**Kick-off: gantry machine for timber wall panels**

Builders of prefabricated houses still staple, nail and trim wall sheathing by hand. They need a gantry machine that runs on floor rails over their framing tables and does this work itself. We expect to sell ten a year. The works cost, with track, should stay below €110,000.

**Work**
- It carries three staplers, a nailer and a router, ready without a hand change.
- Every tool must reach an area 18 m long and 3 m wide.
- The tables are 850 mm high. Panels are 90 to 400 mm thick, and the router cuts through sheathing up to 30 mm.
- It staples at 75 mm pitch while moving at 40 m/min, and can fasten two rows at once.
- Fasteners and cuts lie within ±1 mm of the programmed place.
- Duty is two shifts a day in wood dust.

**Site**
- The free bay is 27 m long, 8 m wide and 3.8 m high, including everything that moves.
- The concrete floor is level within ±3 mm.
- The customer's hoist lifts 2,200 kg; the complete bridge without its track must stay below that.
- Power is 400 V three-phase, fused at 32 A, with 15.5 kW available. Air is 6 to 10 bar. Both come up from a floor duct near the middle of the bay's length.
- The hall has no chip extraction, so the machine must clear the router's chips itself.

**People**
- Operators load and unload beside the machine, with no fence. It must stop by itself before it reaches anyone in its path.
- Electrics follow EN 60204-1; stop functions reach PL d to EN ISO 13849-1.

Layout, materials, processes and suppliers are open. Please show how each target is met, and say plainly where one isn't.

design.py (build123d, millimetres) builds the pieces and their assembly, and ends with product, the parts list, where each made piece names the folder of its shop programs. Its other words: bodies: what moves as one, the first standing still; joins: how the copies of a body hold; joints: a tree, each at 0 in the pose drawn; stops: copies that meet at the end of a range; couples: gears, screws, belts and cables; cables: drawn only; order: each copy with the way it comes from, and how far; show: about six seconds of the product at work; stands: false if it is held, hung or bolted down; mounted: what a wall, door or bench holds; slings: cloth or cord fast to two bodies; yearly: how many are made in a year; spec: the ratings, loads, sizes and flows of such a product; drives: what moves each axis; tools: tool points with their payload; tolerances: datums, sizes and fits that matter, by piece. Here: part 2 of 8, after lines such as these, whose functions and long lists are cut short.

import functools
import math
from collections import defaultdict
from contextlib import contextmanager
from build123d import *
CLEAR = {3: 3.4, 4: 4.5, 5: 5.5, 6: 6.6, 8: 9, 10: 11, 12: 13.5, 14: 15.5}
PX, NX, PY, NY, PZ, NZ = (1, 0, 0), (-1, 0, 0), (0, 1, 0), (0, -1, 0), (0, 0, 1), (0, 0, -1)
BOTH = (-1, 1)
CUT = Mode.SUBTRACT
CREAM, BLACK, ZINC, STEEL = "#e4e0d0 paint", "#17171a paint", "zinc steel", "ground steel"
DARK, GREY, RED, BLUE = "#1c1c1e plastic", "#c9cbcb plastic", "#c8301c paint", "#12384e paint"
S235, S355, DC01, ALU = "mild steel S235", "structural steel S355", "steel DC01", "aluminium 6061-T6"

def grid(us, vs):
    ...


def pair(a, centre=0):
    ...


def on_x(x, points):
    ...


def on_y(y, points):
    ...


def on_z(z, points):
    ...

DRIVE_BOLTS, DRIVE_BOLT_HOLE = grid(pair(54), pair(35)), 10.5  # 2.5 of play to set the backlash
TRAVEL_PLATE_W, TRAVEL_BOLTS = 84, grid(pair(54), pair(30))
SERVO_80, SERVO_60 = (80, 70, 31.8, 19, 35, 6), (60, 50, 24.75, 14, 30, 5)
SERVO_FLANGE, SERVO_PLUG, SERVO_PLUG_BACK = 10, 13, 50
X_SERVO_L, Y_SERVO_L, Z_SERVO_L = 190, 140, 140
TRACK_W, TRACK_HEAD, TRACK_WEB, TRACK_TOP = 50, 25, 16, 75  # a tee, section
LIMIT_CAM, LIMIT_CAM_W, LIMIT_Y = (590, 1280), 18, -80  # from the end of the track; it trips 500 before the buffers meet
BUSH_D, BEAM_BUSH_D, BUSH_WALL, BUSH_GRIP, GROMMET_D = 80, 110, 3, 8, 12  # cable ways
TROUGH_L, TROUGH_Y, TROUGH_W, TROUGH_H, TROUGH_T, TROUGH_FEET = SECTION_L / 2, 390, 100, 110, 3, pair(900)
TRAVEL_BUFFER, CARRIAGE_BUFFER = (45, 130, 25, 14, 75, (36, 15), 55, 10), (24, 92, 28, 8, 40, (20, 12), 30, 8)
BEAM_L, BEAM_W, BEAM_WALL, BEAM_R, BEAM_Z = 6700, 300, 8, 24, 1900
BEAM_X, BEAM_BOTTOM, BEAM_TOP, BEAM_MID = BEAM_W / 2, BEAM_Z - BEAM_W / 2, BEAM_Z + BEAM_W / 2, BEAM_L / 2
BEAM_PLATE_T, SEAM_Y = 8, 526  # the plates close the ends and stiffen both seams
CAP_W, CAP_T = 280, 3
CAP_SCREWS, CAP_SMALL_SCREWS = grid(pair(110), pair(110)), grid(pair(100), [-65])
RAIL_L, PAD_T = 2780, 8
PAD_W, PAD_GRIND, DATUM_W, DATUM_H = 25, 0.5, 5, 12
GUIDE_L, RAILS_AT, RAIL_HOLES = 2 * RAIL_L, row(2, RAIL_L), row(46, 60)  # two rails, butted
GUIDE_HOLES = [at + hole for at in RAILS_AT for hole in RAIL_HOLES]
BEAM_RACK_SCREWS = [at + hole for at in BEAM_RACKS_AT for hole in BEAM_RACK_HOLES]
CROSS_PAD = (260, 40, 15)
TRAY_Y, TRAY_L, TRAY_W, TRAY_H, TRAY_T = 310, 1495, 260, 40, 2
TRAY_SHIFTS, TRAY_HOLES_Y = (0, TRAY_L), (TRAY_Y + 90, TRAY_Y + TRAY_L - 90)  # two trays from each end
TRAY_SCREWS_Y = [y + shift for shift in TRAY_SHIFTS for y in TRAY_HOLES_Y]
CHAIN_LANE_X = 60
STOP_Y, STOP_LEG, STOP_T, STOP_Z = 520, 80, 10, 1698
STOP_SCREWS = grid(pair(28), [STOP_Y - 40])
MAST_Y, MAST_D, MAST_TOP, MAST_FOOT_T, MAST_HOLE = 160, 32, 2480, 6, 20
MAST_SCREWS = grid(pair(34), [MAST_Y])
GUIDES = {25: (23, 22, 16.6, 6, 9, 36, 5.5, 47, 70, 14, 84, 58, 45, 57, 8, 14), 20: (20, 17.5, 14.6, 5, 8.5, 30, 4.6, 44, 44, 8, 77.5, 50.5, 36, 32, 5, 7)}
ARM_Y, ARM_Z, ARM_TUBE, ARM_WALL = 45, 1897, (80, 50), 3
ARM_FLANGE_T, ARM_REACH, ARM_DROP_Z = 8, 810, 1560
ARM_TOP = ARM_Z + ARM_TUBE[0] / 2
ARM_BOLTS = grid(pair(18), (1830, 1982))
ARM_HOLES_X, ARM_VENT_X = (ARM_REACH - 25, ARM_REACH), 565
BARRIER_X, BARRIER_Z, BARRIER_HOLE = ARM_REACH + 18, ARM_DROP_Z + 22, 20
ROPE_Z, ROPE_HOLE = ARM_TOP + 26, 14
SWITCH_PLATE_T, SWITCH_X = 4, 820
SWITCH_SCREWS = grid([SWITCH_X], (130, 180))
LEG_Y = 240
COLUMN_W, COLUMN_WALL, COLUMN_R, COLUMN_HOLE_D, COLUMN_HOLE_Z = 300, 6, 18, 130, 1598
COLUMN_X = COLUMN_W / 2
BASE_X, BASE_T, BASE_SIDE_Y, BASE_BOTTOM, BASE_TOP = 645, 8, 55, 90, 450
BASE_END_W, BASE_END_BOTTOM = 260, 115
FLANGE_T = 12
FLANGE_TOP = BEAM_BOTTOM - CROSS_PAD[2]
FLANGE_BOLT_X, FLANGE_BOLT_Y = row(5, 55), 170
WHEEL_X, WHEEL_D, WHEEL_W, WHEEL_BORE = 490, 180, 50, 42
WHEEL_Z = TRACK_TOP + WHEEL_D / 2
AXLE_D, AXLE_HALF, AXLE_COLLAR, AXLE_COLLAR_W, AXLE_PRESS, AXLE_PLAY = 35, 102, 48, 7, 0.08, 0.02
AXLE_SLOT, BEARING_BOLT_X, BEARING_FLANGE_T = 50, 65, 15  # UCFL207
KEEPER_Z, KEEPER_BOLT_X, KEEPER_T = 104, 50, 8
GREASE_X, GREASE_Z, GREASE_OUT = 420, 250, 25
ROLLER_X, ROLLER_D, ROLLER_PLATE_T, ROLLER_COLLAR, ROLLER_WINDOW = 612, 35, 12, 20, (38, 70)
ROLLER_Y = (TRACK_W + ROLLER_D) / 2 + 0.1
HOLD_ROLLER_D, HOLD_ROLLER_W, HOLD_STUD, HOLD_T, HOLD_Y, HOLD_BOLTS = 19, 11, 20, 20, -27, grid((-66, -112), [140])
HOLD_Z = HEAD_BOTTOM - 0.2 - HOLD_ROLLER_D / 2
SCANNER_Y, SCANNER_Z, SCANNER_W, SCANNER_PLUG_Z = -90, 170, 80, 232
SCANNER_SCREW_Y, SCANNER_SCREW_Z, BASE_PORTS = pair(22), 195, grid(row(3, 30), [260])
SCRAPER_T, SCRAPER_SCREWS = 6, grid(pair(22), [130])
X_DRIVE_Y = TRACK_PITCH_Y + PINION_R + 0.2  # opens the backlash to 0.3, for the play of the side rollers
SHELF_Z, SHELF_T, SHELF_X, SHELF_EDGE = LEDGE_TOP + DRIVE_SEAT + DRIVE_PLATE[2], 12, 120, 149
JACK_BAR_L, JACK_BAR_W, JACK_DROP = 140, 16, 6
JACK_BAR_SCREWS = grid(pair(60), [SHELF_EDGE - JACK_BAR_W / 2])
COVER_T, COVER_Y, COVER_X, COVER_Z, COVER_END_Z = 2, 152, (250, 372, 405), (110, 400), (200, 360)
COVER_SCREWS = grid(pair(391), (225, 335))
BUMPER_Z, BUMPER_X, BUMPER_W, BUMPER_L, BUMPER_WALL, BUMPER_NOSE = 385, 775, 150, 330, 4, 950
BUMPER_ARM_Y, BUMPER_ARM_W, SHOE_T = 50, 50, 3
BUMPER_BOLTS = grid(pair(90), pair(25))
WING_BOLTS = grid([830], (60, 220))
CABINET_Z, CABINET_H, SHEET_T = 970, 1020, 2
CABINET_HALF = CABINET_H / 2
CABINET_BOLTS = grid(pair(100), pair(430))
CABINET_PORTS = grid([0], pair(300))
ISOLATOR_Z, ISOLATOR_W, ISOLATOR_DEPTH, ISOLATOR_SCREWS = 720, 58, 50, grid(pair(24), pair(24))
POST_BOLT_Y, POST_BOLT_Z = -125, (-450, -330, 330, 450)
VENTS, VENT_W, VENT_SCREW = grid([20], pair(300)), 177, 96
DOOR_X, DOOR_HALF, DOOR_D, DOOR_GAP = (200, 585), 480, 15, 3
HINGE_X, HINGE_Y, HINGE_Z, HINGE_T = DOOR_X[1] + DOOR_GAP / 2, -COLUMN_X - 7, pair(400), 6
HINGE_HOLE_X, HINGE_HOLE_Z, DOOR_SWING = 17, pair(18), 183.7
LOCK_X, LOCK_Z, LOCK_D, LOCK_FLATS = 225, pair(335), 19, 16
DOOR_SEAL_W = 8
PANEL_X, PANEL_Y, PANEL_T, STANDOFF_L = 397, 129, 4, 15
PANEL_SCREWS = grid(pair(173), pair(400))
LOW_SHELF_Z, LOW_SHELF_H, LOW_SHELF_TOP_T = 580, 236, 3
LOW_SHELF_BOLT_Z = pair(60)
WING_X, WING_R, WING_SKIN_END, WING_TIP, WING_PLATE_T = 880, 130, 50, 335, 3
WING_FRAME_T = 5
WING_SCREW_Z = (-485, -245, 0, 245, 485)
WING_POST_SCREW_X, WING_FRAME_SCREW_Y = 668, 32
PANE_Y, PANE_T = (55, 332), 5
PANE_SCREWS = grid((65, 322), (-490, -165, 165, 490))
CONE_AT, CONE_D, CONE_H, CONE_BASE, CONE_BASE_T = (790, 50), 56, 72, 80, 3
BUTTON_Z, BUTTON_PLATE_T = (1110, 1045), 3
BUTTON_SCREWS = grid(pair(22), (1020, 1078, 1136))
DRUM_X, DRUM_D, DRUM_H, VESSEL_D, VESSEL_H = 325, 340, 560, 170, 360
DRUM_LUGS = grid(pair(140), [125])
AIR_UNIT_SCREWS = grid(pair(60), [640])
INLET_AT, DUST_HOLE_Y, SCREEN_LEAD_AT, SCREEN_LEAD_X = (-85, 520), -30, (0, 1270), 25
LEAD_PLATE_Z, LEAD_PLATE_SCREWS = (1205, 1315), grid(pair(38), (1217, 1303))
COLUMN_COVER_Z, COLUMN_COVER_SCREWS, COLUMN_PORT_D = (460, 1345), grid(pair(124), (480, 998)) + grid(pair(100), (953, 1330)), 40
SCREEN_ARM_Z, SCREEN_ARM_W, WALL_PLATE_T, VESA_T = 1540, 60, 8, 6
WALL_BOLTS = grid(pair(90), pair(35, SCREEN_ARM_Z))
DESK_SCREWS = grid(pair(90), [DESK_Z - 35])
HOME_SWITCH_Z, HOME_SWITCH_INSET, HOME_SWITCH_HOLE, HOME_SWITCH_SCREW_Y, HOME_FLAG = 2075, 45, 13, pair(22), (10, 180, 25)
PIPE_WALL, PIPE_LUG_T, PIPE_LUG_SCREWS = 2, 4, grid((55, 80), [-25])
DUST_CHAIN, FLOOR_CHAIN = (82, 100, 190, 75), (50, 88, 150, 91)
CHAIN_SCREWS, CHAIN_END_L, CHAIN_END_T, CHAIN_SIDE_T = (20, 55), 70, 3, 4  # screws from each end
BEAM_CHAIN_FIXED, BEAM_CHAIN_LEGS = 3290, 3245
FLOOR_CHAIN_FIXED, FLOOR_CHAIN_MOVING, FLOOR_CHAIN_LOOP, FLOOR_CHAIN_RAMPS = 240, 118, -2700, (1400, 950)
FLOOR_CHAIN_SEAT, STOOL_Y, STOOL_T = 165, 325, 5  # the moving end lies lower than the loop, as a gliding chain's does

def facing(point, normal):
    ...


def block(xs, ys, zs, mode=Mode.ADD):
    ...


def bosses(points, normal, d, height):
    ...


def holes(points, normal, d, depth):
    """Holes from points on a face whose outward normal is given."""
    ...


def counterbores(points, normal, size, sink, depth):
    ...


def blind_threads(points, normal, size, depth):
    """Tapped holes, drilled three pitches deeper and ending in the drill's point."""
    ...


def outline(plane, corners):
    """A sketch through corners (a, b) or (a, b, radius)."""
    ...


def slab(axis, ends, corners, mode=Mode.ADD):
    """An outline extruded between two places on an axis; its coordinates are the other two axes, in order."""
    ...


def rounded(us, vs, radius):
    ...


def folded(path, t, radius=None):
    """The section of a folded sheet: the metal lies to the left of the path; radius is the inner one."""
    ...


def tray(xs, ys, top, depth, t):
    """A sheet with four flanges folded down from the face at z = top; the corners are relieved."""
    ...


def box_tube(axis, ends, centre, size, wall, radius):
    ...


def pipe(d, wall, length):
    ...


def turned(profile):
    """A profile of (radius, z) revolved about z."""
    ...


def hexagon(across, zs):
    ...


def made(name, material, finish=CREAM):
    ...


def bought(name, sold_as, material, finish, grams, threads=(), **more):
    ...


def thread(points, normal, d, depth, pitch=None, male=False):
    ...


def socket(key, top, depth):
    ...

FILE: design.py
def servo_case(frame, length):
    """The flange lies on z = 0 and the shaft points to -z; the plug faces -y."""
    size, pilot, spacing, shaft, _, screw = frame
    half, bevel = size / 2, 0.2 * size
    octagon = [(half, bevel - half), (half, half - bevel), (half - bevel, half), (bevel - half, half), (-half, half - bevel), (-half, bevel - half), (bevel - half, -half), (half - bevel, -half)]
    screws = grid(pair(spacing), pair(spacing))
    with BuildPart() as part:
        slab("z", (0, SERVO_FLANGE), rounded(pair(half), pair(half), 5))
        slab("z", (SERVO_FLANGE, length - 32), octagon)
        slab("z", (length - 32, length - 30), [(0.96 * x, 0.96 * y) for x, y in octagon])
        slab("z", (length - 30, length), [(x, y, 3) for x, y in octagon])  # encoder cap
        bosses([(0, 0, 0)], NZ, pilot, 3)
        block(pair(12), (-half - SERVO_PLUG, -half), pair(13, length - SERVO_PLUG_BACK))  # one keyed plug for power, brake and encoder
        holes(on_z(length, screws), PZ, 2 * screw, length - SERVO_FLANGE)
        holes(on_z(SERVO_FLANGE, screws), PZ, CLEAR[screw], SERVO_FLANGE)
        holes([(0, 0, -3)], NZ, shaft + 0.1, length - 10)
        holes([(0, 0, 16)], NZ, 0.6 * size, length - 60)
    return part.part


def servo_rotor(frame, length):
    size, _, _, shaft, stub, _ = frame
    r, magnet = shaft / 2, 0.3 * size - 0.5
    with BuildPart() as part:
        turned([(0, -stub), (r - 0.5, -stub), (r, 0.5 - stub), (r, 16.1), (magnet, 16.1), (magnet, length - 44.1), (r, length - 44.1), (r, length - 14), (0, length - 14)])
    return part.part


X_SERVO = "AC servo motor 80 frame, 1 kW, 3.18 N m, 3000 rpm, absolute encoder, brake 3.2 N m"
Y_SERVO = "AC servo motor 80 frame, 750 W, 2.39 N m, 3000 rpm, absolute encoder"
Z_SERVO = "AC servo motor 60 frame, 400 W, 1.27 N m, 3000 rpm, absolute encoder, brake 1.3 N m"


@bought("Travel servo", X_SERVO, "aluminium", BLACK, 3300)
def make_travel_servo():
    return servo_case(SERVO_80, X_SERVO_L)


@bought("Travel servo rotor", X_SERVO, "steel", STEEL, 1000)
def make_travel_servo_rotor():
    return servo_rotor(SERVO_80, X_SERVO_L)


@bought("Carriage servo", Y_SERVO, "aluminium", BLACK, 2200)
def make_carriage_servo():
    return servo_case(SERVO_80, Y_SERVO_L)


@bought("Carriage servo rotor", Y_SERVO, "steel", STEEL, 700)
def make_carriage_servo_rotor():
    return servo_rotor(SERVO_80, Y_SERVO_L)


@bought("Slide servo", Z_SERVO, "aluminium", BLACK, 1400)
def make_slide_servo():
    return servo_case(SERVO_60, Z_SERVO_L)


@bought("Slide servo rotor", Z_SERVO, "steel", STEEL, 400)
def make_slide_servo_rotor():
    return servo_rotor(SERVO_60, Z_SERVO_L)


# ================================================================ base, wheels and column
BEARING_BOLTS = [(x + dx, WHEEL_Z) for x in pair(WHEEL_X) for dx in pair(BEARING_BOLT_X)]
KEEPER_BOLTS = [(x + dx, KEEPER_Z) for x in pair(WHEEL_X) for dx in pair(KEEPER_BOLT_X)]
SCANNER_SCREWS = [(SCANNER_Y + y, SCANNER_SCREW_Z) for y in SCANNER_SCREW_Y]


def base_side(side):
    face, normal = side * BASE_SIDE_Y, (0, side, 0)
    ys = (face, face - side * BASE_T)
    with BuildPart() as part:
        block(pair(BASE_X - BASE_T), ys, (BASE_BOTTOM, BASE_TOP - BASE_T))
        holes(on_y(face, grid(pair(WHEEL_X), [WHEEL_Z])), normal, AXLE_SLOT, BASE_T)
        for x in pair(WHEEL_X):  # the wheel sets come in from below
            block(pair(AXLE_SLOT / 2, x), ys, (BASE_BOTTOM, WHEEL_Z), CUT)
        for x in pair(ROLLER_X):  # spanner and key reach the side rollers
            block(pair(ROLLER_WINDOW[0] / 2, x), ys, (BASE_BOTTOM, BASE_BOTTOM + ROLLER_WINDOW[1]), CUT)
        holes(on_y(face, BEARING_BOLTS), normal, CLEAR[14], BASE_T)
        holes(on_y(face, KEEPER_BOLTS), normal, 8, BASE_T)
        if side > 0:  # room for the drive
            slab("y", ys, [(-SHELF_X, BASE_BOTTOM), (SHELF_X, BASE_BOTTOM), (SHELF_X, 390, 30), (-SHELF_X, 390, 30)], CUT)
            holes(on_y(face, COVER_SCREWS), normal, 6, BASE_T)
            holes(on_y(face, grid(pair(GREASE_X), [GREASE_Z])), normal, 8, BASE_T)
        else:
            holes(on_y(face, BASE_PORTS), normal, ROPE_HOLE, BASE_T)
    return part.part


@made("Base outer plate", S235)
def make_base_outer_plate():
    return base_side(-1)


@made("Base inner plate", S235)
def make_base_inner_plate():
    return base_side(1)


@made("Base end plate", S235)
def make_base_end_plate():
    half = BASE_END_W / 2
    with BuildPart() as part:
        slab("x", (-BASE_T, 0), [(-half, BASE_END_BOTTOM, 20), (half, BASE_END_BOTTOM, 20), (half, BASE_TOP - BASE_T), (-half, BASE_TOP - BASE_T)])
        holes(on_x(0, [(y, BUMPER_Z + z) for y, z in BUMPER_BOLTS]), PX, CLEAR[8], BASE_T)
        holes(on_x(0, SCRAPER_SCREWS), PX, 6, BASE_T)
        holes(on_x(0, HOLD_BOLTS), PX, 8, BASE_T)
        holes(on_x(0, SCANNER_SCREWS), PX, CLEAR[5], BASE_T)
        holes([(0, SCANNER_Y, SCANNER_PLUG_Z)], PX, ROPE_HOLE, BASE_T)
    return part.part


@made("Base top plate", S235)
def make_base_top_plate():
    with BuildPart() as part:
        slab("z", (-BASE_T, 0), rounded(pair(BASE_X), pair(COLUMN_X), 5))
        holes([(0, 40, 0)], PZ, 150, BASE_T)  # cable way
    return part.part


@made("Drive shelf", S235)
def make_drive_shelf():
    with BuildPart() as part:
        block(pair(SHELF_X), (BASE_T - BASE_SIDE_Y, SHELF_EDGE), (0, SHELF_T))
        slab("z", (0, SHELF_T), rounded(pair(43), (X_DRIVE_Y - 58, SHELF_EDGE + 10), 6), CUT)  # the drive slides out to the front
        holes(on_z(SHELF_T, [(x, X_DRIVE_Y + y) for x, y in TRAVEL_BOLTS]), PZ, DRIVE_BOLT_HOLE, SHELF_T)
        holes(on_z(SHELF_T, JACK_BAR_SCREWS), PZ, CLEAR[6], SHELF_T)
    return part.part


@made("Jack bar", S235, ZINC)
def make_jack_bar():
    """Its screw sets the travel pinion's backlash and takes the force that would open the mesh"""
    with BuildPart() as part:
        block(pair(JACK_BAR_L / 2), (SHELF_EDGE - JACK_BAR_W, SHELF_EDGE), (-JACK_BAR_W, 0))
        holes(on_z(0, JACK_BAR_SCREWS), PZ, 6, JACK_BAR_W)
        holes([(0, SHELF_EDGE, -JACK_DROP)], PY, 6, JACK_BAR_W)
    return part.part


@made("Switch lug", S235)
def make_switch_lug():
    """Holds the limit switch over its cams"""
    with BuildPart() as part:
        slab("z", (0, SHELF_T), [(-40, -BASE_SIDE_Y), (-40, LIMIT_Y - 20, 8), (40, LIMIT_Y - 20, 8), (40, -BASE_SIDE_Y)])
        holes([(0, LIMIT_Y, SHELF_T)], PZ, HOME_SWITCH_HOLE, SHELF_T)
        holes(on_z(SHELF_T, grid(HOME_SWITCH_SCREW_Y, [LIMIT_Y])), PZ, 5, SHELF_T)
    return part.part


@made("Floor chain arm", S235)
def make_floor_chain_arm():
    with BuildPart() as part:
        tip = STOOL_Y + 8
        slab("z", (0, SHELF_T), [(-SHELF_X, SHELF_EDGE), (-44, SHELF_EDGE), (-44, tip, 4), (-SHELF_X, tip, 4)])
    return part.part


FLOOR_STOOL_SCREWS = on_z(FLOOR_CHAIN_SEAT, grid([s - FLOOR_CHAIN_MOVING for s in CHAIN_SCREWS], [TROUGH_Y]))


@made("Floor chain stool", S235)
def make_floor_chain_stool():
    """Reaches over the wall of the trough."""
    with BuildPart() as part:
        slab("x", (-SHELF_X, -45), folded([(TROUGH_Y + FLOOR_CHAIN[1] / 2, FLOOR_CHAIN_SEAT), (STOOL_Y - STOOL_T, FLOOR_CHAIN_SEAT), (STOOL_Y - STOOL_T, SHELF_Z + SHELF_T)], STOOL_T))
        holes(FLOOR_STOOL_SCREWS, PZ, 5, STOOL_T)
    return part.part


@made("Roller plate", S235)
def make_roller_plate():
    with BuildPart() as part:
        slab("z", (-ROLLER_PLATE_T, 0), rounded((-30, BASE_X - BASE_T - ROLLER_X), pair(70), 5))
        holes(on_z(0, grid([0], pair(ROLLER_Y))), PZ, ROLLER_COLLAR, ROLLER_PLATE_T)
    return part.part


ROLLER_STUD = 28


@bought("Side roller", "cam follower 35 x 18, sealed, eccentric collar 20, stud M16x1.5, a socket in each end", "bearing steel", STEEL, 180, thread([(0, 0, ROLLER_STUD)], PZ, 16, ROLLER_STUD - ROLLER_PLATE_T + 0.5, 1.5, male=True))
def make_side_roller():
    """Turned against the rail by its upper socket, then locked. Ring and stud are one piece, and the collar is concentric"""
    r, collar, shoulder = ROLLER_D / 2, ROLLER_COLLAR / 2 - 0.02, ROLLER_PLATE_T - 0.5
    with BuildPart() as part:
        turned([(0, -21), (r - 1, -21), (r, -20), (r, -4), (r - 1, -3), (13, -3), (13, 0), (collar, 0), (collar, shoulder), (8, shoulder), (8, ROLLER_STUD), (0, ROLLER_STUD)])
        socket(6, -16, 5)
        socket(6, ROLLER_STUD, 6)
    return part.part


@bought("Roller nut", "hex nut M16x1.5, 24 across flats", "steel", ZINC, 30, thread([(0, 0, 0)], NZ, 16, 13, 1.5))
def make_roller_nut():
    return ring_nut(24, 16, 13)


def hold_down_blank():
    low, top = HOLD_Z - 11, HOLD_BOLTS[0][1] + 18
    with BuildPart() as part:
        slab("x", pair(HOLD_T / 2), [(HOLD_Y, low), (HOLD_Y, HOLD_Z + 12), (-38, HOLD_Z + 20), (-38, top, 5), (-128, top, 8), (-128, top - 36, 8), (-62, 85, 20), (-62, low, 5)])
    return part.part


@made("Hold-down bracket", S235)
def make_hold_down_bracket():
    """Set on its bolts until the roller runs 0.2 under the head of the rail"""
    with BuildPart() as part:
        add(hold_down_blank())
        holes(on_x(HOLD_T / 2, HOLD_BOLTS), PX, DRIVE_BOLT_HOLE, HOLD_T)
        blind_threads([(0, HOLD_Y, HOLD_Z)], PY, 8, HOLD_STUD + 3)
    return part.part


@bought("Hold-down roller", "cam follower 19 x 11, sealed, stud M8, 2.9 kN", "bearing steel", STEEL, 30, thread([(0, 0, 0)], PZ, 8, HOLD_STUD, male=True))
def make_hold_down_roller():
    """Ring and stud are one piece"""
    r, top = HOLD_ROLLER_D / 2, HOLD_ROLLER_W + 1.5
    with BuildPart() as part:
        turned([(0, -HOLD_STUD), (4, -HOLD_STUD), (4, 0), (7.5, 0), (7.5, 1.5), (r - 0.5, 1.5), (r, 2), (r, top - 0.5), (r - 0.5, top), (0, top)])
        socket(4, top, 4)
    return part.part


@bought("Safety scanner", "safety laser scanner type 3, 270 degrees, field 5 m, switchable field sets, 70 ms, 24 V 6 W, two safe outputs", "aluminium", "#e0b810 paint", 700,
        thread(on_x(0, grid(SCANNER_SCREW_Y, [SCANNER_SCREW_Z])), NX, 5, 9))
def make_safety_scanner():
    """Hangs with its window down, and looks along the floor under the bumper"""
    half, waist = SCANNER_W / 2, SCANNER_Z + 38
    with BuildPart() as part:
        slab("z", (waist, SCANNER_Z + SCANNER_W), [(0, -half), (100, -half, 30), (100, half, 30), (0, half)])
        block((0, 16), pair(half), (SCANNER_Z, waist))
        with Locations((60, 0, waist)):
            Cone(28, 38, waist - SCANNER_Z, align=(Align.CENTER, Align.CENTER, Align.MAX))  # window
        holes([(0, 0, SCANNER_PLUG_Z)], NX, 20, 6)  # plug
        holes(on_x(0, grid(SCANNER_SCREW_Y, [SCANNER_SCREW_Z])), NX, 5, 9)
    return part.part


@bought("Grease fitting", "remote grease nipple with a push-in elbow for a 6 line, stud M8", "brass", BLACK, 20, thread([(0, 0, 0)], PZ, 8, BASE_T, male=True))
def make_grease_fitting():
    with BuildPart() as part:
        turned([(0, -BASE_T), (4, -BASE_T), (4, 0), (6, 0), (6, GREASE_OUT + 7), (2, GREASE_OUT + 7), (2, GREASE_OUT + 10), (3.2, GREASE_OUT + 12), (2, GREASE_OUT + 15), (0, GREASE_OUT + 15)])
        hexagon(13, (0, 6))
        bosses([(0, 0, GREASE_OUT)], PX, 10, 14)
    return part.part


WHEEL_EDGE, BORE_LEAD = 2, 1


@made("Wheel", "alloy steel 42CrMo4", "blackened steel")
def make_wheel():
    r, bore, half = WHEEL_D / 2, WHEEL_BORE / 2, WHEEL_W / 2
    with BuildPart() as part:
        turned([(bore, BORE_LEAD - half), (bore + BORE_LEAD, -half), (r - WHEEL_EDGE, -half), (r, WHEEL_EDGE - half),
                (r, half - WHEEL_EDGE), (r - WHEEL_EDGE, half), (bore + BORE_LEAD, half), (bore, half - BORE_LEAD)])
    return part.part


@made("Axle", "steel C45", "bright steel")
def make_axle():
    journal, seat, collar, half = (AXLE_D - AXLE_PLAY) / 2, (WHEEL_BORE + AXLE_PRESS) / 2, AXLE_COLLAR / 2, WHEEL_W / 2
    with BuildPart() as part:
        turned([(0, -AXLE_HALF), (journal - BORE_LEAD, -AXLE_HALF), (journal, BORE_LEAD - AXLE_HALF), (journal, -half), (seat - BORE_LEAD, -half), (seat, BORE_LEAD - half), (seat, half),
                (collar, half), (collar, half + AXLE_COLLAR_W), (journal, half + AXLE_COLLAR_W), (journal, AXLE_HALF - BORE_LEAD), (journal - BORE_LEAD, AXLE_HALF), (0, AXLE_HALF)])
    return part.part


WHEEL_BEARING = "self-aligning ball bearing in a black two-bolt housing, shaft 35, bolts 130 apart, C 25 kN"
GRUB_AT = (23.05, 0, 38)


@bought("Wheel bearing housing", WHEEL_BEARING, "cast iron", BLACK, 1034)
def make_wheel_bearing_housing():
    with BuildPart() as part:
        with BuildSketch():
            Circle(45)
            with Locations(*grid(pair(BEARING_BOLT_X), [0])):
                Circle(15.5)
            make_hull()
        extrude(amount=BEARING_FLANGE_T)
        turned([(0, BEARING_FLANGE_T), (43, BEARING_FLANGE_T), (41, 34), (33, 34), (33, 29), (0, 29)])
        with Locations(Pos(0, 0, 25) * Rot(0, 0, 90) * Rot(0, 90, 0)):
            Cylinder(3, 52, align=(Align.CENTER, Align.CENTER, Align.MIN))  # grease nipple
        holes([(0, 0, 0)], NZ, 46.2, 34)
        holes([(0, 0, 0)], NZ, 72, 9)
        holes(on_z(0, grid(pair(BEARING_BOLT_X), [0])), NZ, 16, BEARING_FLANGE_T)
    return part.part


@bought("Wheel bearing inner ring", WHEEL_BEARING, "bearing steel 100Cr6", "blackened steel", 216, thread([GRUB_AT], PX, 6, GRUB_AT[0] - AXLE_D / 2))
def make_wheel_bearing_inner_ring():
    with BuildPart() as part:
        turned([(AXLE_D / 2, 1.5), (23.05, 1.5), (23.05, 44.4), (AXLE_D / 2, 44.4)])
        holes([GRUB_AT], PX, 6, 10)
    return part.part


@made("Axle keeper", S235, BLACK)
def make_axle_keeper():
    with BuildPart() as part:
        slab("z", (0, KEEPER_T), rounded(pair(75), pair(14), 4))
        holes(on_z(KEEPER_T, grid(pair(KEEPER_BOLT_X), [0])), PZ, CLEAR[8], KEEPER_T)
    return part.part


@made("Rail scraper", "acetal (POM)", "#e8e4d6 plastic")
def make_rail_scraper():
    with BuildPart() as part:
        slab("x", (0, SCRAPER_T), rounded(pair(34), (TRACK_TOP - 12, 145), 3))
        block((0, SCRAPER_T), pair(TRACK_W / 2 + 0.5), (0, TRACK_TOP + 0.5), CUT)
        holes(on_x(SCRAPER_T, SCRAPER_SCREWS), PX, CLEAR[6], SCRAPER_T)
    return part.part


def shock_absorber(size):
    """Drawn with its rod out. Body and rod are one piece"""
    d, behind, before, rod, stroke, (head, head_l) = size[:6]
    with BuildPart() as part:
        turned([(0, -behind), (d / 2 - 1, -behind), (d / 2, 1 - behind), (d / 2, before - 1), (d / 2 - 1, before), (rod / 2, before), (rod / 2, before + stroke),
                (head / 2, before + stroke), (head / 2, before + stroke + head_l, 2), (0, before + stroke + head_l)])
    return part.part


def absorber_thread(size):
    return thread([(0, 0, size[2])], PZ, size[0], size[1] + size[2], 1.5, male=True)


def absorber_nut_thread(size):
    return thread([(0, 0, 0)], NZ, size[0], size[7], 1.5)


@bought("Travel buffer", "hydraulic shock absorber M45x1.5, stroke 75, 1100 J a stroke", "steel", "blackened steel", 1600, absorber_thread(TRAVEL_BUFFER))
def make_travel_buffer():
    return shock_absorber(TRAVEL_BUFFER)


@bought("Travel buffer nut", "thin hex nut M45x1.5, 55 across flats", "steel", "blackened steel", 80, absorber_nut_thread(TRAVEL_BUFFER))
def make_travel_buffer_nut():
    return ring_nut(TRAVEL_BUFFER[6], TRAVEL_BUFFER[0], TRAVEL_BUFFER[7])


@bought("Carriage buffer", "hydraulic shock absorber M24x1.5, stroke 40, 390 J a stroke", "steel", "blackened steel", 390, absorber_thread(CARRIAGE_BUFFER))
def make_carriage_buffer():
    return shock_absorber(CARRIAGE_BUFFER)


@bought("Carriage buffer nut", "thin hex nut M24x1.5, 30 across flats", "steel", "blackened steel", 20, absorber_nut_thread(CARRIAGE_BUFFER))
def make_carriage_buffer_nut():
    return ring_nut(CARRIAGE_BUFFER[6], CARRIAGE_BUFFER[0], CARRIAGE_BUFFER[7])


@made("Drive cover", DC01)
def make_drive_cover():
    flat, knee, end = COVER_X
    foot = BASE_SIDE_Y + COVER_T
    with BuildPart() as part:
        slab("z", COVER_Z, folded([(end, foot), (knee, foot), (flat, COVER_Y), (-flat, COVER_Y), (-knee, foot), (-end, foot)], COVER_T))
        for side in BOTH:  # the slanted faces taper toward the flanges
            along = Vector(side * (knee - flat), foot - COVER_Y, 0)
            plane = Plane(origin=(side * flat, COVER_Y, 0), x_dir=along.normalized(), z_dir=along.cross(Vector(PZ)).normalized())
            for wide, narrow, out in zip(COVER_Z, COVER_END_Z, (-10, 10)):
                corners = [(10, wide + out), (10, wide), (along.length - 15, narrow), (along.length + 60, narrow), (along.length + 60, wide + out)]
                extrude(outline(plane, corners), 40, both=True, mode=CUT)
        slab("y", (COVER_Y - COVER_T, COVER_Y), rounded(pair(38, -82), pair(17, 208), 12), CUT)
        holes(on_y(foot, COVER_SCREWS), PY, CLEAR[6], COVER_T)
    return part.part


def column(side_bolts):
    with BuildPart() as part:
        box_tube("z", (BASE_TOP, FLANGE_TOP - FLANGE_T), (0, 0), (COLUMN_W, COLUMN_W), COLUMN_WALL, COLUMN_R)
        holes([(0, COLUMN_X, COLUMN_HOLE_Z)], PY, COLUMN_HOLE_D, COLUMN_WALL)
        for side in BOTH:
            holes(on_x(side * COLUMN_X, side_bolts), (side, 0, 0), 6, COLUMN_WALL)
    return part.part


@made("Near column", S355)
def make_near_column():
    with BuildPart() as part:
        add(column([(y, CABINET_Z + z) for y, z in CABINET_BOLTS]))
        for side in BOTH:
            holes(on_x(side * COLUMN_X, [(y, CABINET_Z + z) for y, z in CABINET_PORTS]), (side, 0, 0), BUSH_D, COLUMN_WALL)
        holes(on_y(-COLUMN_X, [*grid([0], BUTTON_Z), SCREEN_LEAD_AT, (0, SCREEN_ARM_Z)]), NY, COLUMN_PORT_D, COLUMN_WALL)
        holes([(0, -COLUMN_X, ISOLATOR_Z)], NY, 90, COLUMN_WALL)
        holes(on_y(-COLUMN_X, COLUMN_COVER_SCREWS), NY, 5, COLUMN_WALL)
        holes(on_y(-COLUMN_X, BUTTON_SCREWS + LEAD_PLATE_SCREWS), NY, 4, COLUMN_WALL)
        holes(on_y(-COLUMN_X, WALL_BOLTS + DESK_SCREWS), NY, 6, COLUMN_WALL)
    return part.part


@made("Column cover", DC01)
def make_column_cover():
    """Lies on the operator's side of the near column, and carries the main switch."""
    with BuildPart() as part:
        slab("y", (-SHEET_T, 0), rounded(pair(COLUMN_X - COLUMN_R), COLUMN_COVER_Z, 3))
        holes(on_y(0, COLUMN_COVER_SCREWS), PY, CLEAR[5], SHEET_T)
        holes(on_y(0, [*grid([0], BUTTON_Z), SCREEN_LEAD_AT]), PY, COLUMN_PORT_D, SHEET_T)
        holes(on_y(0, BUTTON_SCREWS + LEAD_PLATE_SCREWS + [(x, ISOLATOR_Z + z) for x, z in ISOLATOR_SCREWS]), PY, CLEAR[4], SHEET_T)
        holes([(0, 0, ISOLATOR_Z)], PY, 12, SHEET_T)
    return part.part


LOW_SHELF_BOLTS = grid(pair(100), LOW_SHELF_BOLT_Z)

@made("Far column", S355)
def make_far_column():
    with BuildPart() as part:
        add(column([(y, LOW_SHELF_Z + z) for y, z in LOW_SHELF_BOLTS]))
        holes([(-COLUMN_X, DUST_HOLE_Y, COLUMN_HOLE_Z)], NX, BUSH_D, COLUMN_WALL)  # dust hose
        holes(on_y(COLUMN_X, [INLET_AT]), PY, BUSH_D, COLUMN_WALL)
        holes(on_y(COLUMN_X, AIR_UNIT_SCREWS), PY, 6, COLUMN_WALL)
    return part.part


FLANGE_BOLTS = grid(FLANGE_BOLT_X, pair(FLANGE_BOLT_Y))


@made("Column flange", S235)
def make_column_flange():
    with BuildPart() as part:
        slab("z", (-FLANGE_T, 0), rounded(pair(COLUMN_X), pair(FLANGE_BOLT_Y + 20), 8))
        holes([(0, 0, 0)], PZ, 200, FLANGE_T)
        holes(on_z(0, FLANGE_BOLTS), PZ, CLEAR[12], FLANGE_T)
    return part.part


@made("Column tray", DC01)
def make_column_tray():
    with BuildPart() as part:
        slab("y", (0, 70), folded([(-100, 45), (-100, 0), (100, 0), (100, 45)], SHEET_T))
        slab("x", pair(100), [(15, 45), (70, 16), (70, 45)], CUT)
    return part.part


# ================================================================ bumpers: origin at their mid-height
@made("Bumper flange", S235)
def make_bumper_flange():
    with BuildPart() as part:
        slab("x", (0, BASE_T), rounded(pair(110), pair(45), 8))
        holes(on_x(BASE_T, BUMPER_BOLTS), PX, 8, BASE_T)
    return part.part


@made("Bumper arm", S235)
def make_bumper_arm():
    with BuildPart() as part:
        box_tube("x", (0, BUMPER_X - BUMPER_W / 2 - BASE_X - BASE_T), (0, 0), (BUMPER_ARM_W, BUMPER_ARM_W), BUMPER_WALL, 2 * BUMPER_WALL)
    return part.part


@made("Bumper box", S235)
def make_bumper_box():
    with BuildPart() as part:
        box_tube("y", (0, BUMPER_L), (0, 0), (BUMPER_W, BUMPER_W), BUMPER_WALL, 2 * BUMPER_WALL)
        for side in BOTH:
            holes([(x - BUMPER_X, y, side * BUMPER_W / 2) for x, y in WING_BOLTS], (0, 0, side), CLEAR[8], BUMPER_WALL)
    return part.part


@made("Bumper shoe", S235, "#a5a08e paint")
def make_bumper_shoe():
    reach = BUMPER_NOSE - BUMPER_X - BUMPER_W / 2
    with BuildPart() as part:
        slab("z", pair(65), folded([(0, 20), (reach, 20), (reach, BUMPER_L - 20), (0, BUMPER_L - 20)], SHOE_T))
        for side in BOTH:
            slab("y", (0, BUMPER_L), [(10, 65 * side), (reach - 20, 48 * side), (reach, 48 * side), (reach, 65 * side)], CUT)
    return part.part


# ================================================================ cabinets, shelves and guards
CABINET_X = (COLUMN_X, BASE_X)
CABINET_WALL_HALF = CABINET_HALF - SHEET_T
FRONT_IN = SHEET_T - COLUMN_X


def vent_screws(y, z):
    return grid(pair(VENT_SCREW, y), pair(VENT_SCREW, z))


def hinge_screws(side):
    return [(HINGE_X + side * HINGE_HOLE_X, z + dz) for z in HINGE_Z for dz in HINGE_HOLE_Z]


@made("Cabinet shell", DC01)
def make_cabinet_shell():
    inner, outer = CABINET_X
    with BuildPart() as part:
        slab("z", pair(CABINET_WALL_HALF), folded([(outer, FRONT_IN), (outer, COLUMN_X), (inner, COLUMN_X), (inner, FRONT_IN)], SHEET_T))
        holes(on_x(inner, CABINET_BOLTS), NX, CLEAR[6], SHEET_T)
        holes(on_x(inner, CABINET_PORTS), NX, BUSH_D, SHEET_T)
        holes(on_x(outer, grid([POST_BOLT_Y], POST_BOLT_Z)), PX, CLEAR[5], SHEET_T)
        holes(on_y(COLUMN_X, [(PANEL_X + x, z) for x, z in PANEL_SCREWS]), PY, CLEAR[6], SHEET_T)
        for y, z in VENTS:
            slab("x", (outer - SHEET_T, outer), rounded(pair(VENT_W / 2, y), pair(VENT_W / 2, z), 2), CUT)
            holes(on_x(outer, vent_screws(y, z)), PX, CLEAR[4], SHEET_T)
    return part.part


@made("Cabinet lid", DC01)
def make_cabinet_lid():
    with BuildPart() as part:
        slab("z", (0, SHEET_T), rounded(CABINET_X, pair(COLUMN_X), 2))
    return part.part


@made("Cabinet front", DC01)
def make_cabinet_front():
    with BuildPart() as part:
        block(CABINET_X, (-COLUMN_X, FRONT_IN), pair(CABINET_WALL_HALF))
        slab("y", (-COLUMN_X, FRONT_IN), rounded((DOOR_X[0] - DOOR_GAP, DOOR_X[1] + DOOR_GAP), pair(DOOR_HALF + DOOR_GAP), 2), CUT)
        holes(on_y(-COLUMN_X, hinge_screws(1)), NY, CLEAR[5], SHEET_T)
    return part.part


@made("Door stop", DC01)
def make_door_stop():
    with BuildPart() as part:
        block((COLUMN_X + SHEET_T, DOOR_X[0] + 8), (DOOR_D - COLUMN_X, DOOR_D - COLUMN_X + SHEET_T), pair(DOOR_HALF - 60))
    return part.part


@made("Door", DC01)
def make_door():
    with BuildPart() as part:
        tray(DOOR_X, pair(DOOR_HALF), 0, DOOR_D, SHEET_T)
        holes(on_z(0, hinge_screws(-1)), PZ, CLEAR[5], SHEET_T)
        with BuildSketch() as lock_holes:  # the flats keep the locks from turning
            with Locations(*grid([LOCK_X], LOCK_Z)):
                Circle(LOCK_D / 2 + 0.2)
            with Locations((LOCK_X, 0)):
                Rectangle(LOCK_FLATS + 0.4, 2 * DOOR_HALF, mode=Mode.INTERSECT)
        extrude(lock_holes.sketch, -SHEET_T, mode=CUT)
    return part.part


@bought("Door seal", "self-adhesive closed-cell foam strip 8 x 4.5, 2.7 m", "foam", "black rubber", 14)
def make_door_seal():
    """Drawn as the door's gap squeezes it, by a third."""
    with BuildPart() as part:
        slab("z", (-DOOR_SEAL_W, 0), rounded((DOOR_X[0] - DOOR_GAP, DOOR_X[1] + DOOR_GAP), pair(DOOR_HALF + DOOR_GAP), 2))
        block(DOOR_X, pair(DOOR_HALF), (-DOOR_SEAL_W, 0), CUT)
    return part.part


def hinge_leaf(side, knuckles):
    """The pin is the z axis; the leaf lies on the sheet at +y."""
    seat = -COLUMN_X - HINGE_Y
    screws = on_y(seat - HINGE_T, grid([side * HINGE_HOLE_X], HINGE_HOLE_Z))
    with BuildPart() as part:
        slab("y", (seat - HINGE_T, seat), rounded(sorted((side * 7, side * 31)), pair(30), 3))
        for low, high in knuckles:
            bosses([(0, 0, low)], PZ, 13, high - low)
            block((0, side * 10), (seat - HINGE_T, seat - 0.5), (low, high))
        holes(screws, NY, CLEAR[5], HINGE_T)
        with Locations(*[facing(p, NY) for p in screws]):
            Cone(2.5, 5.6, 3.1, align=(Align.CENTER, Align.CENTER, Align.MAX), mode=CUT)
        if side > 0:
            bosses([(0, 0, -30)], PZ, 6, 60)
        else:
            holes([(0, 0, 30)], PZ, 6.1, 60)
    return part.part


HINGE = "surface hinge 60 x 62, die-cast zinc"


@bought("Hinge frame leaf", HINGE, "zinc", BLACK, 70)
def make_hinge_frame_leaf():
    return hinge_leaf(1, [(-30, -14.1), (14.1, 30)])


@bought("Hinge door leaf", HINGE, "zinc", BLACK, 60)
def make_hinge_door_leaf():
    return hinge_leaf(-1, [(-14, 14)])


CAM_W = -DOOR_D - SHEET_T - 0.4  # the cam passes behind the door stop


LOCK, LOCK_CORE_D, LOCK_KEY = "quarter-turn lock 19 x 17, double bit, with a sprung detent at each end", 12, 1.5


@bought("Lock housing", LOCK, "zinc", "chrome", 25, thread([(0, 0, 0)], PZ, LOCK_D, 14, 1, male=True))
def make_lock_housing():
    bore = LOCK_CORE_D / 2 + 0.04
    with BuildPart() as part:
        turned([(bore, CAM_W + 0.1), (LOCK_D / 2, CAM_W + 0.1), (LOCK_D / 2, 0), (13, 0), (13, 3), (11, 5), (bore, 5)])
        slab("z", (0.9, 3), [(-LOCK_KEY, -LOCK_KEY), (10, -LOCK_KEY), (10, 4), (4, 10), (-LOCK_KEY, 10)], CUT)  # ends the quarter turn
        for side in BOTH:
            block((side * LOCK_FLATS / 2, side * LOCK_D), pair(LOCK_D), (CAM_W, 0), CUT)
    return part.part


@bought("Lock core", LOCK, "zinc", "chrome", 15, thread([(0, 0, CAM_W - 2)], NZ, 5, 10))
def make_lock_core():
    with BuildPart() as part:
        turned([(0, CAM_W), (LOCK_CORE_D / 2, CAM_W), (LOCK_CORE_D / 2, 2.9), (2, 2.9), (2, 5), (0, 5)])
        block((0, 9.5), pair(LOCK_KEY), (1, 2.9))
        block(pair(4.5), pair(1), (2.9, 5))
        block(pair(4), pair(4), (CAM_W - 2, CAM_W))
        holes([(0, 0, CAM_W - 2)], NZ, 5, 10)
    return part.part


@bought("Lock cam", "cam 35 for a quarter-turn lock, square hole 8", "steel", ZINC, 13)
def make_lock_cam():
    with BuildPart() as part:
        slab("z", (CAM_W - 2.5, CAM_W), rounded((-35, 9), pair(9), 4))
        block(pair(4.05), pair(4.05), (CAM_W - 2.5, CAM_W), CUT)
    return part.part


def ring_nut(across, bore, height):
    with BuildPart() as part:
        hexagon(across, (0, height))
        holes([(0, 0, 0)], NZ, bore, height)
    return part.part


@bought("Lock nut", "hex lock nut M19x1, 22 across flats, 2.5 high", "brass", ZINC, 3, thread([(0, 0, 0)], NZ, LOCK_D, 2.5, 1))
def make_lock_nut():
    return ring_nut(22, LOCK_D, 2.5)


@bought("Panel standoff", "hexagon standoff M6 x 15, tapped through", "steel", ZINC, 7, thread([(0, 0, 0)], NZ, 6, STANDOFF_L))
def make_panel_standoff():
    return ring_nut(13, 6, STANDOFF_L)


@made("Shelf shell", DC01)
def make_shelf_shell():
    inner, outer = CABINET_X
    with BuildPart() as part:
        slab("z", pair(LOW_SHELF_H / 2), folded([(inner, COLUMN_X), (inner, -COLUMN_X), (outer, -COLUMN_X), (outer, COLUMN_X)], SHEET_T))
        holes(on_x(inner, LOW_SHELF_BOLTS), NX, CLEAR[6], SHEET_T)
        holes(on_x(outer, grid([POST_BOLT_Y], LOW_SHELF_BOLT_Z)), PX, CLEAR[5], SHEET_T)
    return part.part


@made("Shelf top", DC01)
def make_shelf_top():
    with BuildPart() as part:
        slab("z", (0, LOW_SHELF_TOP_T), rounded(CABINET_X, pair(COLUMN_X), 2))
        holes(on_z(LOW_SHELF_TOP_T, [(DRUM_X + x, y) for x, y in DRUM_LUGS]), PZ, CLEAR[6], LOW_SHELF_TOP_T)
    return part.part


WING_HALF, WING_IN = CABINET_HALF - WING_PLATE_T, WING_X - SHEET_T
WING_POST, WING_POST_T = 40, 5


@made("Guard post", S235)
def make_guard_post():
    with BuildPart() as part:
        block((0, WING_POST), (0, WING_POST), pair(WING_HALF))
        block((WING_POST_T, WING_POST), (WING_POST_T, WING_POST), pair(WING_HALF), CUT)
        holes(on_x(0, grid([POST_BOLT_Y - FRONT_IN], POST_BOLT_Z)), NX, 5, WING_POST_T)
        holes(on_y(0, grid([WING_POST_SCREW_X - BASE_X], WING_SCREW_Z)), NY, 5, WING_POST_T)
    return part.part


def guard_plate(bolts):
    with BuildPart() as part:
        slab("z", pair(WING_PLATE_T / 2), [(BASE_X, FRONT_IN), (WING_IN, FRONT_IN, WING_R - SHEET_T), (WING_IN, WING_TIP), (WING_IN - 33, WING_TIP, 10), (BASE_X, COLUMN_X)])
        if bolts:
            holes(on_z(WING_PLATE_T / 2, bolts), PZ, CLEAR[8], WING_PLATE_T)
    return part.part


@made("Guard floor", DC01)
def make_guard_floor():
    return guard_plate(WING_BOLTS)


@made("Guard roof", DC01)
def make_guard_roof():
    return guard_plate([])


@made("Pane frame", S235)
def make_pane_frame():
    xs = (WING_IN - WING_FRAME_T, WING_IN)
    with BuildPart() as part:
        block(xs, (10, WING_TIP), pair(WING_HALF))
        slab("x", xs, rounded((PANE_Y[0] + 22, PANE_Y[1] - 22), pair(WING_HALF - 30), 8), CUT)
        holes(on_x(WING_IN, PANE_SCREWS + grid([WING_FRAME_SCREW_Y], WING_SCREW_Z)), PX, 5, WING_FRAME_T)
    return part.part


@made("Guard skin", DC01)
def make_guard_skin():
    with BuildPart() as part:
        slab("z", pair(CABINET_HALF), folded([(BASE_X + 2, -COLUMN_X), (WING_X, -COLUMN_X), (WING_X, WING_SKIN_END)], SHEET_T, WING_R - SHEET_T))
        holes(on_y(-COLUMN_X, grid([WING_POST_SCREW_X], WING_SCREW_Z)), NY, CLEAR[5], SHEET_T)
        holes(on_x(WING_X, grid([WING_FRAME_SCREW_Y], WING_SCREW_Z)), PX, CLEAR[5], SHEET_T)
    return part.part


@made("Tinted pane", "acrylic", "#45423e plastic")
def make_tinted_pane():
    with BuildPart() as part:
        slab("x", (0, PANE_T), rounded(PANE_Y, pair(WING_HALF - 2), 4))
        holes(on_x(PANE_T, PANE_SCREWS), PX, 7, PANE_T)  # room for the pane to grow
    return part.part


@bought("Pane seal", "self-adhesive EPDM strip 22 x 12", "rubber", "black rubber", 130)
def make_pane_seal():
    with BuildPart() as part:
        slab("z", pair(WING_HALF - 30), [(0, 0), (0, 22), (-12, 22, 4), (-12, 0, 4)])
    return part.part


CONE_SHOULDER, CONE_TIP_D = 18, 4


@made("Marker cone", ALU, RED)
def make_marker_cone():
    with BuildPart() as part:
        turned([(0, 0), (CONE_D / 2, 0), (CONE_D / 2, CONE_SHOULDER), (CONE_TIP_D / 2, CONE_H), (0, CONE_H)])
    return part.part


@made("Cone base", DC01, RED)
def make_cone_base():
    with BuildPart() as part:
        slab("z", (0, CONE_BASE_T), rounded(pair(CONE_BASE / 2), pair(CONE_BASE / 2), 3))
    return part.part


# ================================================================ beam
ARM_BOLT_HOLES = [(ARM_Y + y, z) for y, z in ARM_BOLTS]
BEAM_CHAIN_SCREWS = grid([-CHAIN_LANE_X], [BEAM_CHAIN_FIXED - s for s in CHAIN_SCREWS])


def both_ends(points):
    """Places on the beam, and the same seen from its far end."""
    return [*points, *[(-x, BEAM_L - y) for x, y in points]]


def beam_section(ends):
    box_tube("y", ends, (0, BEAM_Z), (BEAM_W, BEAM_W), BEAM_WALL, BEAM_R)


@made("Beam tube", S355)
def make_beam_tube():
    with BuildPart() as part:
        beam_section((SEAM_Y + BEAM_PLATE_T, BEAM_L - SEAM_Y - BEAM_PLATE_T))
        holes(on_z(BEAM_TOP, grid(pair(CHAIN_LANE_X), [BEAM_MID])), PZ, BUSH_D, BEAM_WALL)
        holes(on_z(BEAM_TOP, both_ends(grid([0], TRAY_SCREWS_Y[1:]))), PZ, 6, BEAM_WALL)
        holes(on_z(BEAM_TOP, both_ends(BEAM_CHAIN_SCREWS)), PZ, 5, BEAM_WALL)
    return part.part


@made("Beam stub", S355)
def make_beam_stub():
    with BuildPart() as part:
        beam_section((BEAM_PLATE_T, SEAM_Y))
        for side in BOTH:
            holes(on_x(side * BEAM_X, ARM_BOLT_HOLES), (side, 0, 0), 8, BEAM_WALL)
            holes(on_x(side * BEAM_X, grid([ARM_Y], (ARM_Z, ROPE_Z))), (side, 0, 0), MAST_HOLE, BEAM_WALL)
        holes([(0, LEG_Y, BEAM_BOTTOM)], NZ, BEAM_BUSH_D, BEAM_WALL)  # cable way
        holes(on_z(BEAM_BOTTOM, STOP_SCREWS), NZ, 8, BEAM_WALL)
        holes(on_z(BEAM_TOP, [*MAST_SCREWS, (0, TRAY_SCREWS_Y[0])]), PZ, 6, BEAM_WALL)
        holes([(0, MAST_Y, BEAM_TOP)], PZ, MAST_HOLE, BEAM_WALL)
    return part.part


def beam_plate(screws):
    with BuildPart() as part:
        slab("y", (0, BEAM_PLATE_T), rounded(pair(BEAM_X), pair(BEAM_X), BEAM_R))
        holes([(0, 0, 0)], NY, 200, BEAM_PLATE_T)
        if screws:
            holes(on_y(0, screws), NY, 6, BEAM_PLATE_T)
            holes(on_y(0, CAP_SMALL_SCREWS), NY, 4, BEAM_PLATE_T)
    return part.part


@made("Beam end plate", S235)
def make_beam_end_plate():
    return beam_plate(CAP_SCREWS)


@made("Beam diaphragm", S235)
def make_beam_diaphragm():
    return beam_plate([])


@made("Beam cap", DC01)
def make_beam_cap():
    with BuildPart() as part:
        slab("y", (-CAP_T, 0), rounded(pair(CAP_W / 2), pair(CAP_W / 2), 20))
        holes(on_y(-CAP_T, CAP_SCREWS), NY, CLEAR[6], CAP_T)
        holes(on_y(-CAP_T, CAP_SMALL_SCREWS), NY, CLEAR[4], CAP_T)
    return part.part


@made("Cross pad", S235)
def make_cross_pad():
    length, width, t = CROSS_PAD
    with BuildPart() as part:
        block(pair(length / 2), pair(width / 2), (0, t))
        holes(on_z(0, grid(FLANGE_BOLT_X, [0])), NZ, 12, t)
    return part.part


DATUM_Y = GUIDES[25][0] / 2
GUIDE_PAD_EDGE, RACK_PAD_EDGE = DATUM_Y - PAD_GRIND, 9


def pad(edge, screws):
    """A bar on the beam, laid to a straightedge in the welding jig. After the last weld all the seats and datum faces are ground in one holding."""
    with BuildPart() as part:
        block(pair(GUIDE_L / 2), (edge - PAD_W, edge), (-PAD_T, 0))
        holes(on_z(0, grid(screws, [0])), PZ, 6, PAD_T)
    return part.part


@made("Guide pad", S235)
def make_guide_pad():
    return pad(GUIDE_PAD_EDGE, GUIDE_HOLES)


@made("Rack pad", S235)
def make_rack_pad():
    return pad(RACK_PAD_EDGE, BEAM_RACK_SCREWS)


@made("Datum strip", S235)
def make_datum_strip():
    """Runs along a guide pad. Both rails of the line are pushed against its ground face, so that they meet without a step"""
    with BuildPart() as part:
        block(pair(GUIDE_L / 2), (GUIDE_PAD_EDGE, GUIDE_PAD_EDGE + DATUM_W), (-PAD_T, DATUM_H - PAD_T))
        block(pair(GUIDE_L / 2), (GUIDE_PAD_EDGE, DATUM_Y), (0, DATUM_H), CUT)
    return part.part


def rail_section(size, play=0):
    width, height, waist = GUIDES[size][:3]
    side = [(width / 2, 0), (width / 2, 0.3 * height), (waist / 2, 0.45 * height), (waist / 2, 0.6 * height), (width / 2, 0.75 * height), (width / 2, height + play)]
    return [(y + play, z) for y, z in side] + [(-y - play, z) for y, z in side[::-1]]


def guide_rail(size, length, screws):
    """Along x, standing on z = 0."""
    _, height, _, screw, sink = GUIDES[size][:5]
    with BuildPart() as part:
        slab("x", pair(length / 2), rail_section(size))
        counterbores(on_z(height, grid(screws, [0])), PZ, screw, sink, height)
        holes(on_z(height, grid(screws, [0])), PZ, screw + 1, height)
    return part.part


def block_holes(size):
    along, across = GUIDES[size][12:14]
    return grid(pair(along / 2), pair(across / 2))


def block_threads(size):
    return thread(on_z(GUIDES[size][5], block_holes(size)), PZ, *GUIDES[size][14:])


def guide_block(size):
    top, gap, body, width, flange, length, steel, _, _, screw, depth = GUIDES[size][5:]
    with BuildPart() as part:
        block(pair(steel / 2), pair(body / 2), (gap, top))
        block(pair(steel / 2), pair(width / 2), (top - flange, top))
        block(pair(length / 2), pair(body / 2 - 0.5), (gap, top - 1))  # return caps and wipers
        slab("x", pair(length / 2), rail_section(size, 0.04), CUT)
        holes(on_z(top, block_holes(size)), PZ, screw, depth)
    return part.part


@bought("Beam rail", "profile rail size 25, 2780 long, holes every 60", "hardened shaft steel", "#8a857a steel", 8900)
def make_beam_rail():
    return guide_rail(25, RAIL_L, RAIL_HOLES)


@bought("Beam guide block", "flanged ball block for profile rail size 25, sealed, C 26 kN", "bearing steel", "#6f6f70 steel", 590, block_threads(25))
def make_beam_guide_block():
    return guide_block(25)


@made("Chain tray", DC01)
def make_chain_tray():
    half = TRAY_W / 2
    with BuildPart() as part:
        slab("y", (TRAY_Y, TRAY_Y + TRAY_L), folded([(-half, TRAY_H), (-half, 0), (half, 0), (half, TRAY_H)], TRAY_T))
        holes(on_z(TRAY_T, grid([0], TRAY_HOLES_Y)), PZ, CLEAR[6], TRAY_T)
        holes([(x, y - TRAY_SHIFTS[-1], TRAY_T) for x, y in BEAM_CHAIN_SCREWS], PZ, CLEAR[5], TRAY_T)
    return part.part


@made("Home flag", S235)
def make_home_flag():
    """Trips the carriage's home switch; over it the drive may only creep"""
    t, length, height = HOME_FLAG
    with BuildPart() as part:
        block((0, t), pair(length / 2), pair(height / 2))
    return part.part


@made("Carriage stop", S235)
def make_carriage_stop():
    """Drawn upside down, with its corner on the x axis."""
    with BuildPart() as part:
        block(pair(50), (0, STOP_LEG), (0, STOP_LEG))
        block(pair(50), (STOP_T, STOP_LEG), (STOP_T, STOP_LEG), CUT)
        holes([(x, STOP_Y - y, 0) for x, y in STOP_SCREWS], NZ, CLEAR[8], STOP_T)
        holes([(0, 0, BEAM_BOTTOM - STOP_Z)], NY, CARRIAGE_BUFFER[0] + 1, STOP_T)
    return part.part


@made("Mast foot", S235)
def make_mast_foot():
    with BuildPart() as part:
        slab("z", (0, MAST_FOOT_T), rounded(pair(45), pair(25, MAST_Y), 8))
        holes(on_z(MAST_FOOT_T, MAST_SCREWS), PZ, CLEAR[6], MAST_FOOT_T)
        holes([(0, MAST_Y, MAST_FOOT_T)], PZ, ROPE_HOLE, MAST_FOOT_T)
    return part.part


@made("Mast", S235)
def make_mast():
    with BuildPart() as part:
        pipe(MAST_D, PIPE_WALL, MAST_TOP - BEAM_TOP - MAST_FOOT_T)
    return part.part


@bought("Antenna", "pole-top radio antenna 2.4 GHz, for a 32 tube", "ABS", "#ecebe4 plastic", 70)
def make_antenna():
    r = MAST_D / 2 + 0.1
    with BuildPart() as part:
        turned([(r, -14), (r + 5, -14), (27, 0), (27, 14), (24, 16), (24, 48, 18), (0, 48), (0, 0), (r, 0)])
    return part.part


# ================================================================ outriggers (y = 0 in the plane of the arm), rope switch and hose channel
ARM_HALF = ARM_TUBE[0] / 2


@made("Outrigger flange", S235)
def make_outrigger_flange():
    face = BEAM_X + ARM_FLANGE_T
    with BuildPart() as part:
        slab("x", (BEAM_X, face), rounded(pair(35), (ARM_BOLTS[0][1] - 25, ARM_BOLTS[1][1] + 25), 8))
        holes(on_x(face, ARM_BOLTS), PX, CLEAR[8], ARM_FLANGE_T)
        holes(on_x(face, grid([0], (ARM_Z, ROPE_Z))), PX, ROPE_HOLE, ARM_FLANGE_T)
    return part.part


def mitre(toward):
    """Cuts away what lies past the corner of the outrigger, below it (-1) or above it (1)."""
    reach = 2 * ARM_HALF
    slab("y", pair(ARM_TUBE[1]), [(ARM_REACH - reach, ARM_Z - reach), (ARM_REACH + reach, ARM_Z + reach), (ARM_REACH - toward * reach, ARM_Z + toward * reach)], CUT)


@made("Outrigger arm", S235)
def make_outrigger_arm():
    with BuildPart() as part:
        box_tube("x", (BEAM_X + ARM_FLANGE_T, ARM_REACH + ARM_HALF), (0, ARM_Z), ARM_TUBE[::-1], ARM_WALL, 2 * ARM_WALL)
        mitre(-1)
        holes(on_z(ARM_TOP, grid(ARM_HOLES_X, [0])), PZ, CLEAR[6], ARM_WALL)
        holes([(ARM_VENT_X, 0, ARM_Z - ARM_HALF)], NZ, ROPE_HOLE, ARM_WALL)
    return part.part


@made("Outrigger drop", S235)
def make_outrigger_drop():
    with BuildPart() as part:
        box_tube("z", (ARM_DROP_Z, ARM_TOP), (ARM_REACH, 0), ARM_TUBE, ARM_WALL, 2 * ARM_WALL)
        mitre(1)
        holes([(BARRIER_X, -ARM_TUBE[1] / 2, BARRIER_Z)], NY, BARRIER_HOLE, ARM_TUBE[1])
    return part.part


BARRIER_D, BARRIER_ENDS, BARRIER_NUT_H = 18, (-38, 12), 4
BARRIER_THREAD = thread([(0, 0, BARRIER_ENDS[1])], PZ, BARRIER_D, 36, 1, male=True)


def barrier_barrel():
    """Sits in the inner wall of an outrigger's drop and looks along the beam, in front of the tools"""
    with BuildPart() as part:
        bosses([(0, 0, BARRIER_ENDS[0])], PZ, BARRIER_D, BARRIER_ENDS[1] - BARRIER_ENDS[0])
        holes([(0, 0, BARRIER_ENDS[1])], PZ, 13, 1)  # lens
    return part.part


@bought("Light barrier sender", "sender of a single-beam safety light barrier type 4, M18x1, range 10 m, 24 V", "brass", "#2b2b2d plastic", 45, BARRIER_THREAD)
def make_light_barrier_sender():
    return barrier_barrel()


@bought("Light barrier receiver", "receiver of a single-beam safety light barrier type 4, M18x1, 24 V, two safe outputs", "brass", "#2b2b2d plastic", 45, BARRIER_THREAD)
def make_light_barrier_receiver():
    return barrier_barrel()


@bought("Barrier nut", "thin hex nut M18x1, 24 across flats", "brass", ZINC, 8, thread([(0, 0, 0)], NZ, BARRIER_D, BARRIER_NUT_H, 1))
def make_barrier_nut():
    return ring_nut(24, BARRIER_D, BARRIER_NUT_H)


@made("Switch plate", DC01)
def make_switch_plate():
    with BuildPart() as part:
        slab("z", (0, SWITCH_PLATE_T), [(ARM_HOLES_X[0] - 15, ARM_Y - 20, 5), (SWITCH_X + 25, ARM_Y - 20, 5), (SWITCH_X + 25, 195, 5), (SWITCH_X - 25, 195, 5), (ARM_HOLES_X[0] - 15, ARM_Y + 25)])
        holes(on_z(SWITCH_PLATE_T, grid(ARM_HOLES_X, [ARM_Y])), PZ, CLEAR[6], SWITCH_PLATE_T)
        holes(on_z(SWITCH_PLATE_T, SWITCH_SCREWS), PZ, CLEAR[5], SWITCH_PLATE_T)
    return part.part


ROPE_SWITCH = "rope-pull emergency stop switch, latching, 2 NC contacts 24 V, with rope tensioner"
SWITCH_BODY_Y, SWITCH_BODY_H, SWITCH_NOSE_Y, TENSIONER_Y, TENSIONER_D = (75, 215), 66, 260, 480, 50
SWITCH_ROPE_Z = ROPE_Z - ARM_TOP - SWITCH_PLATE_T
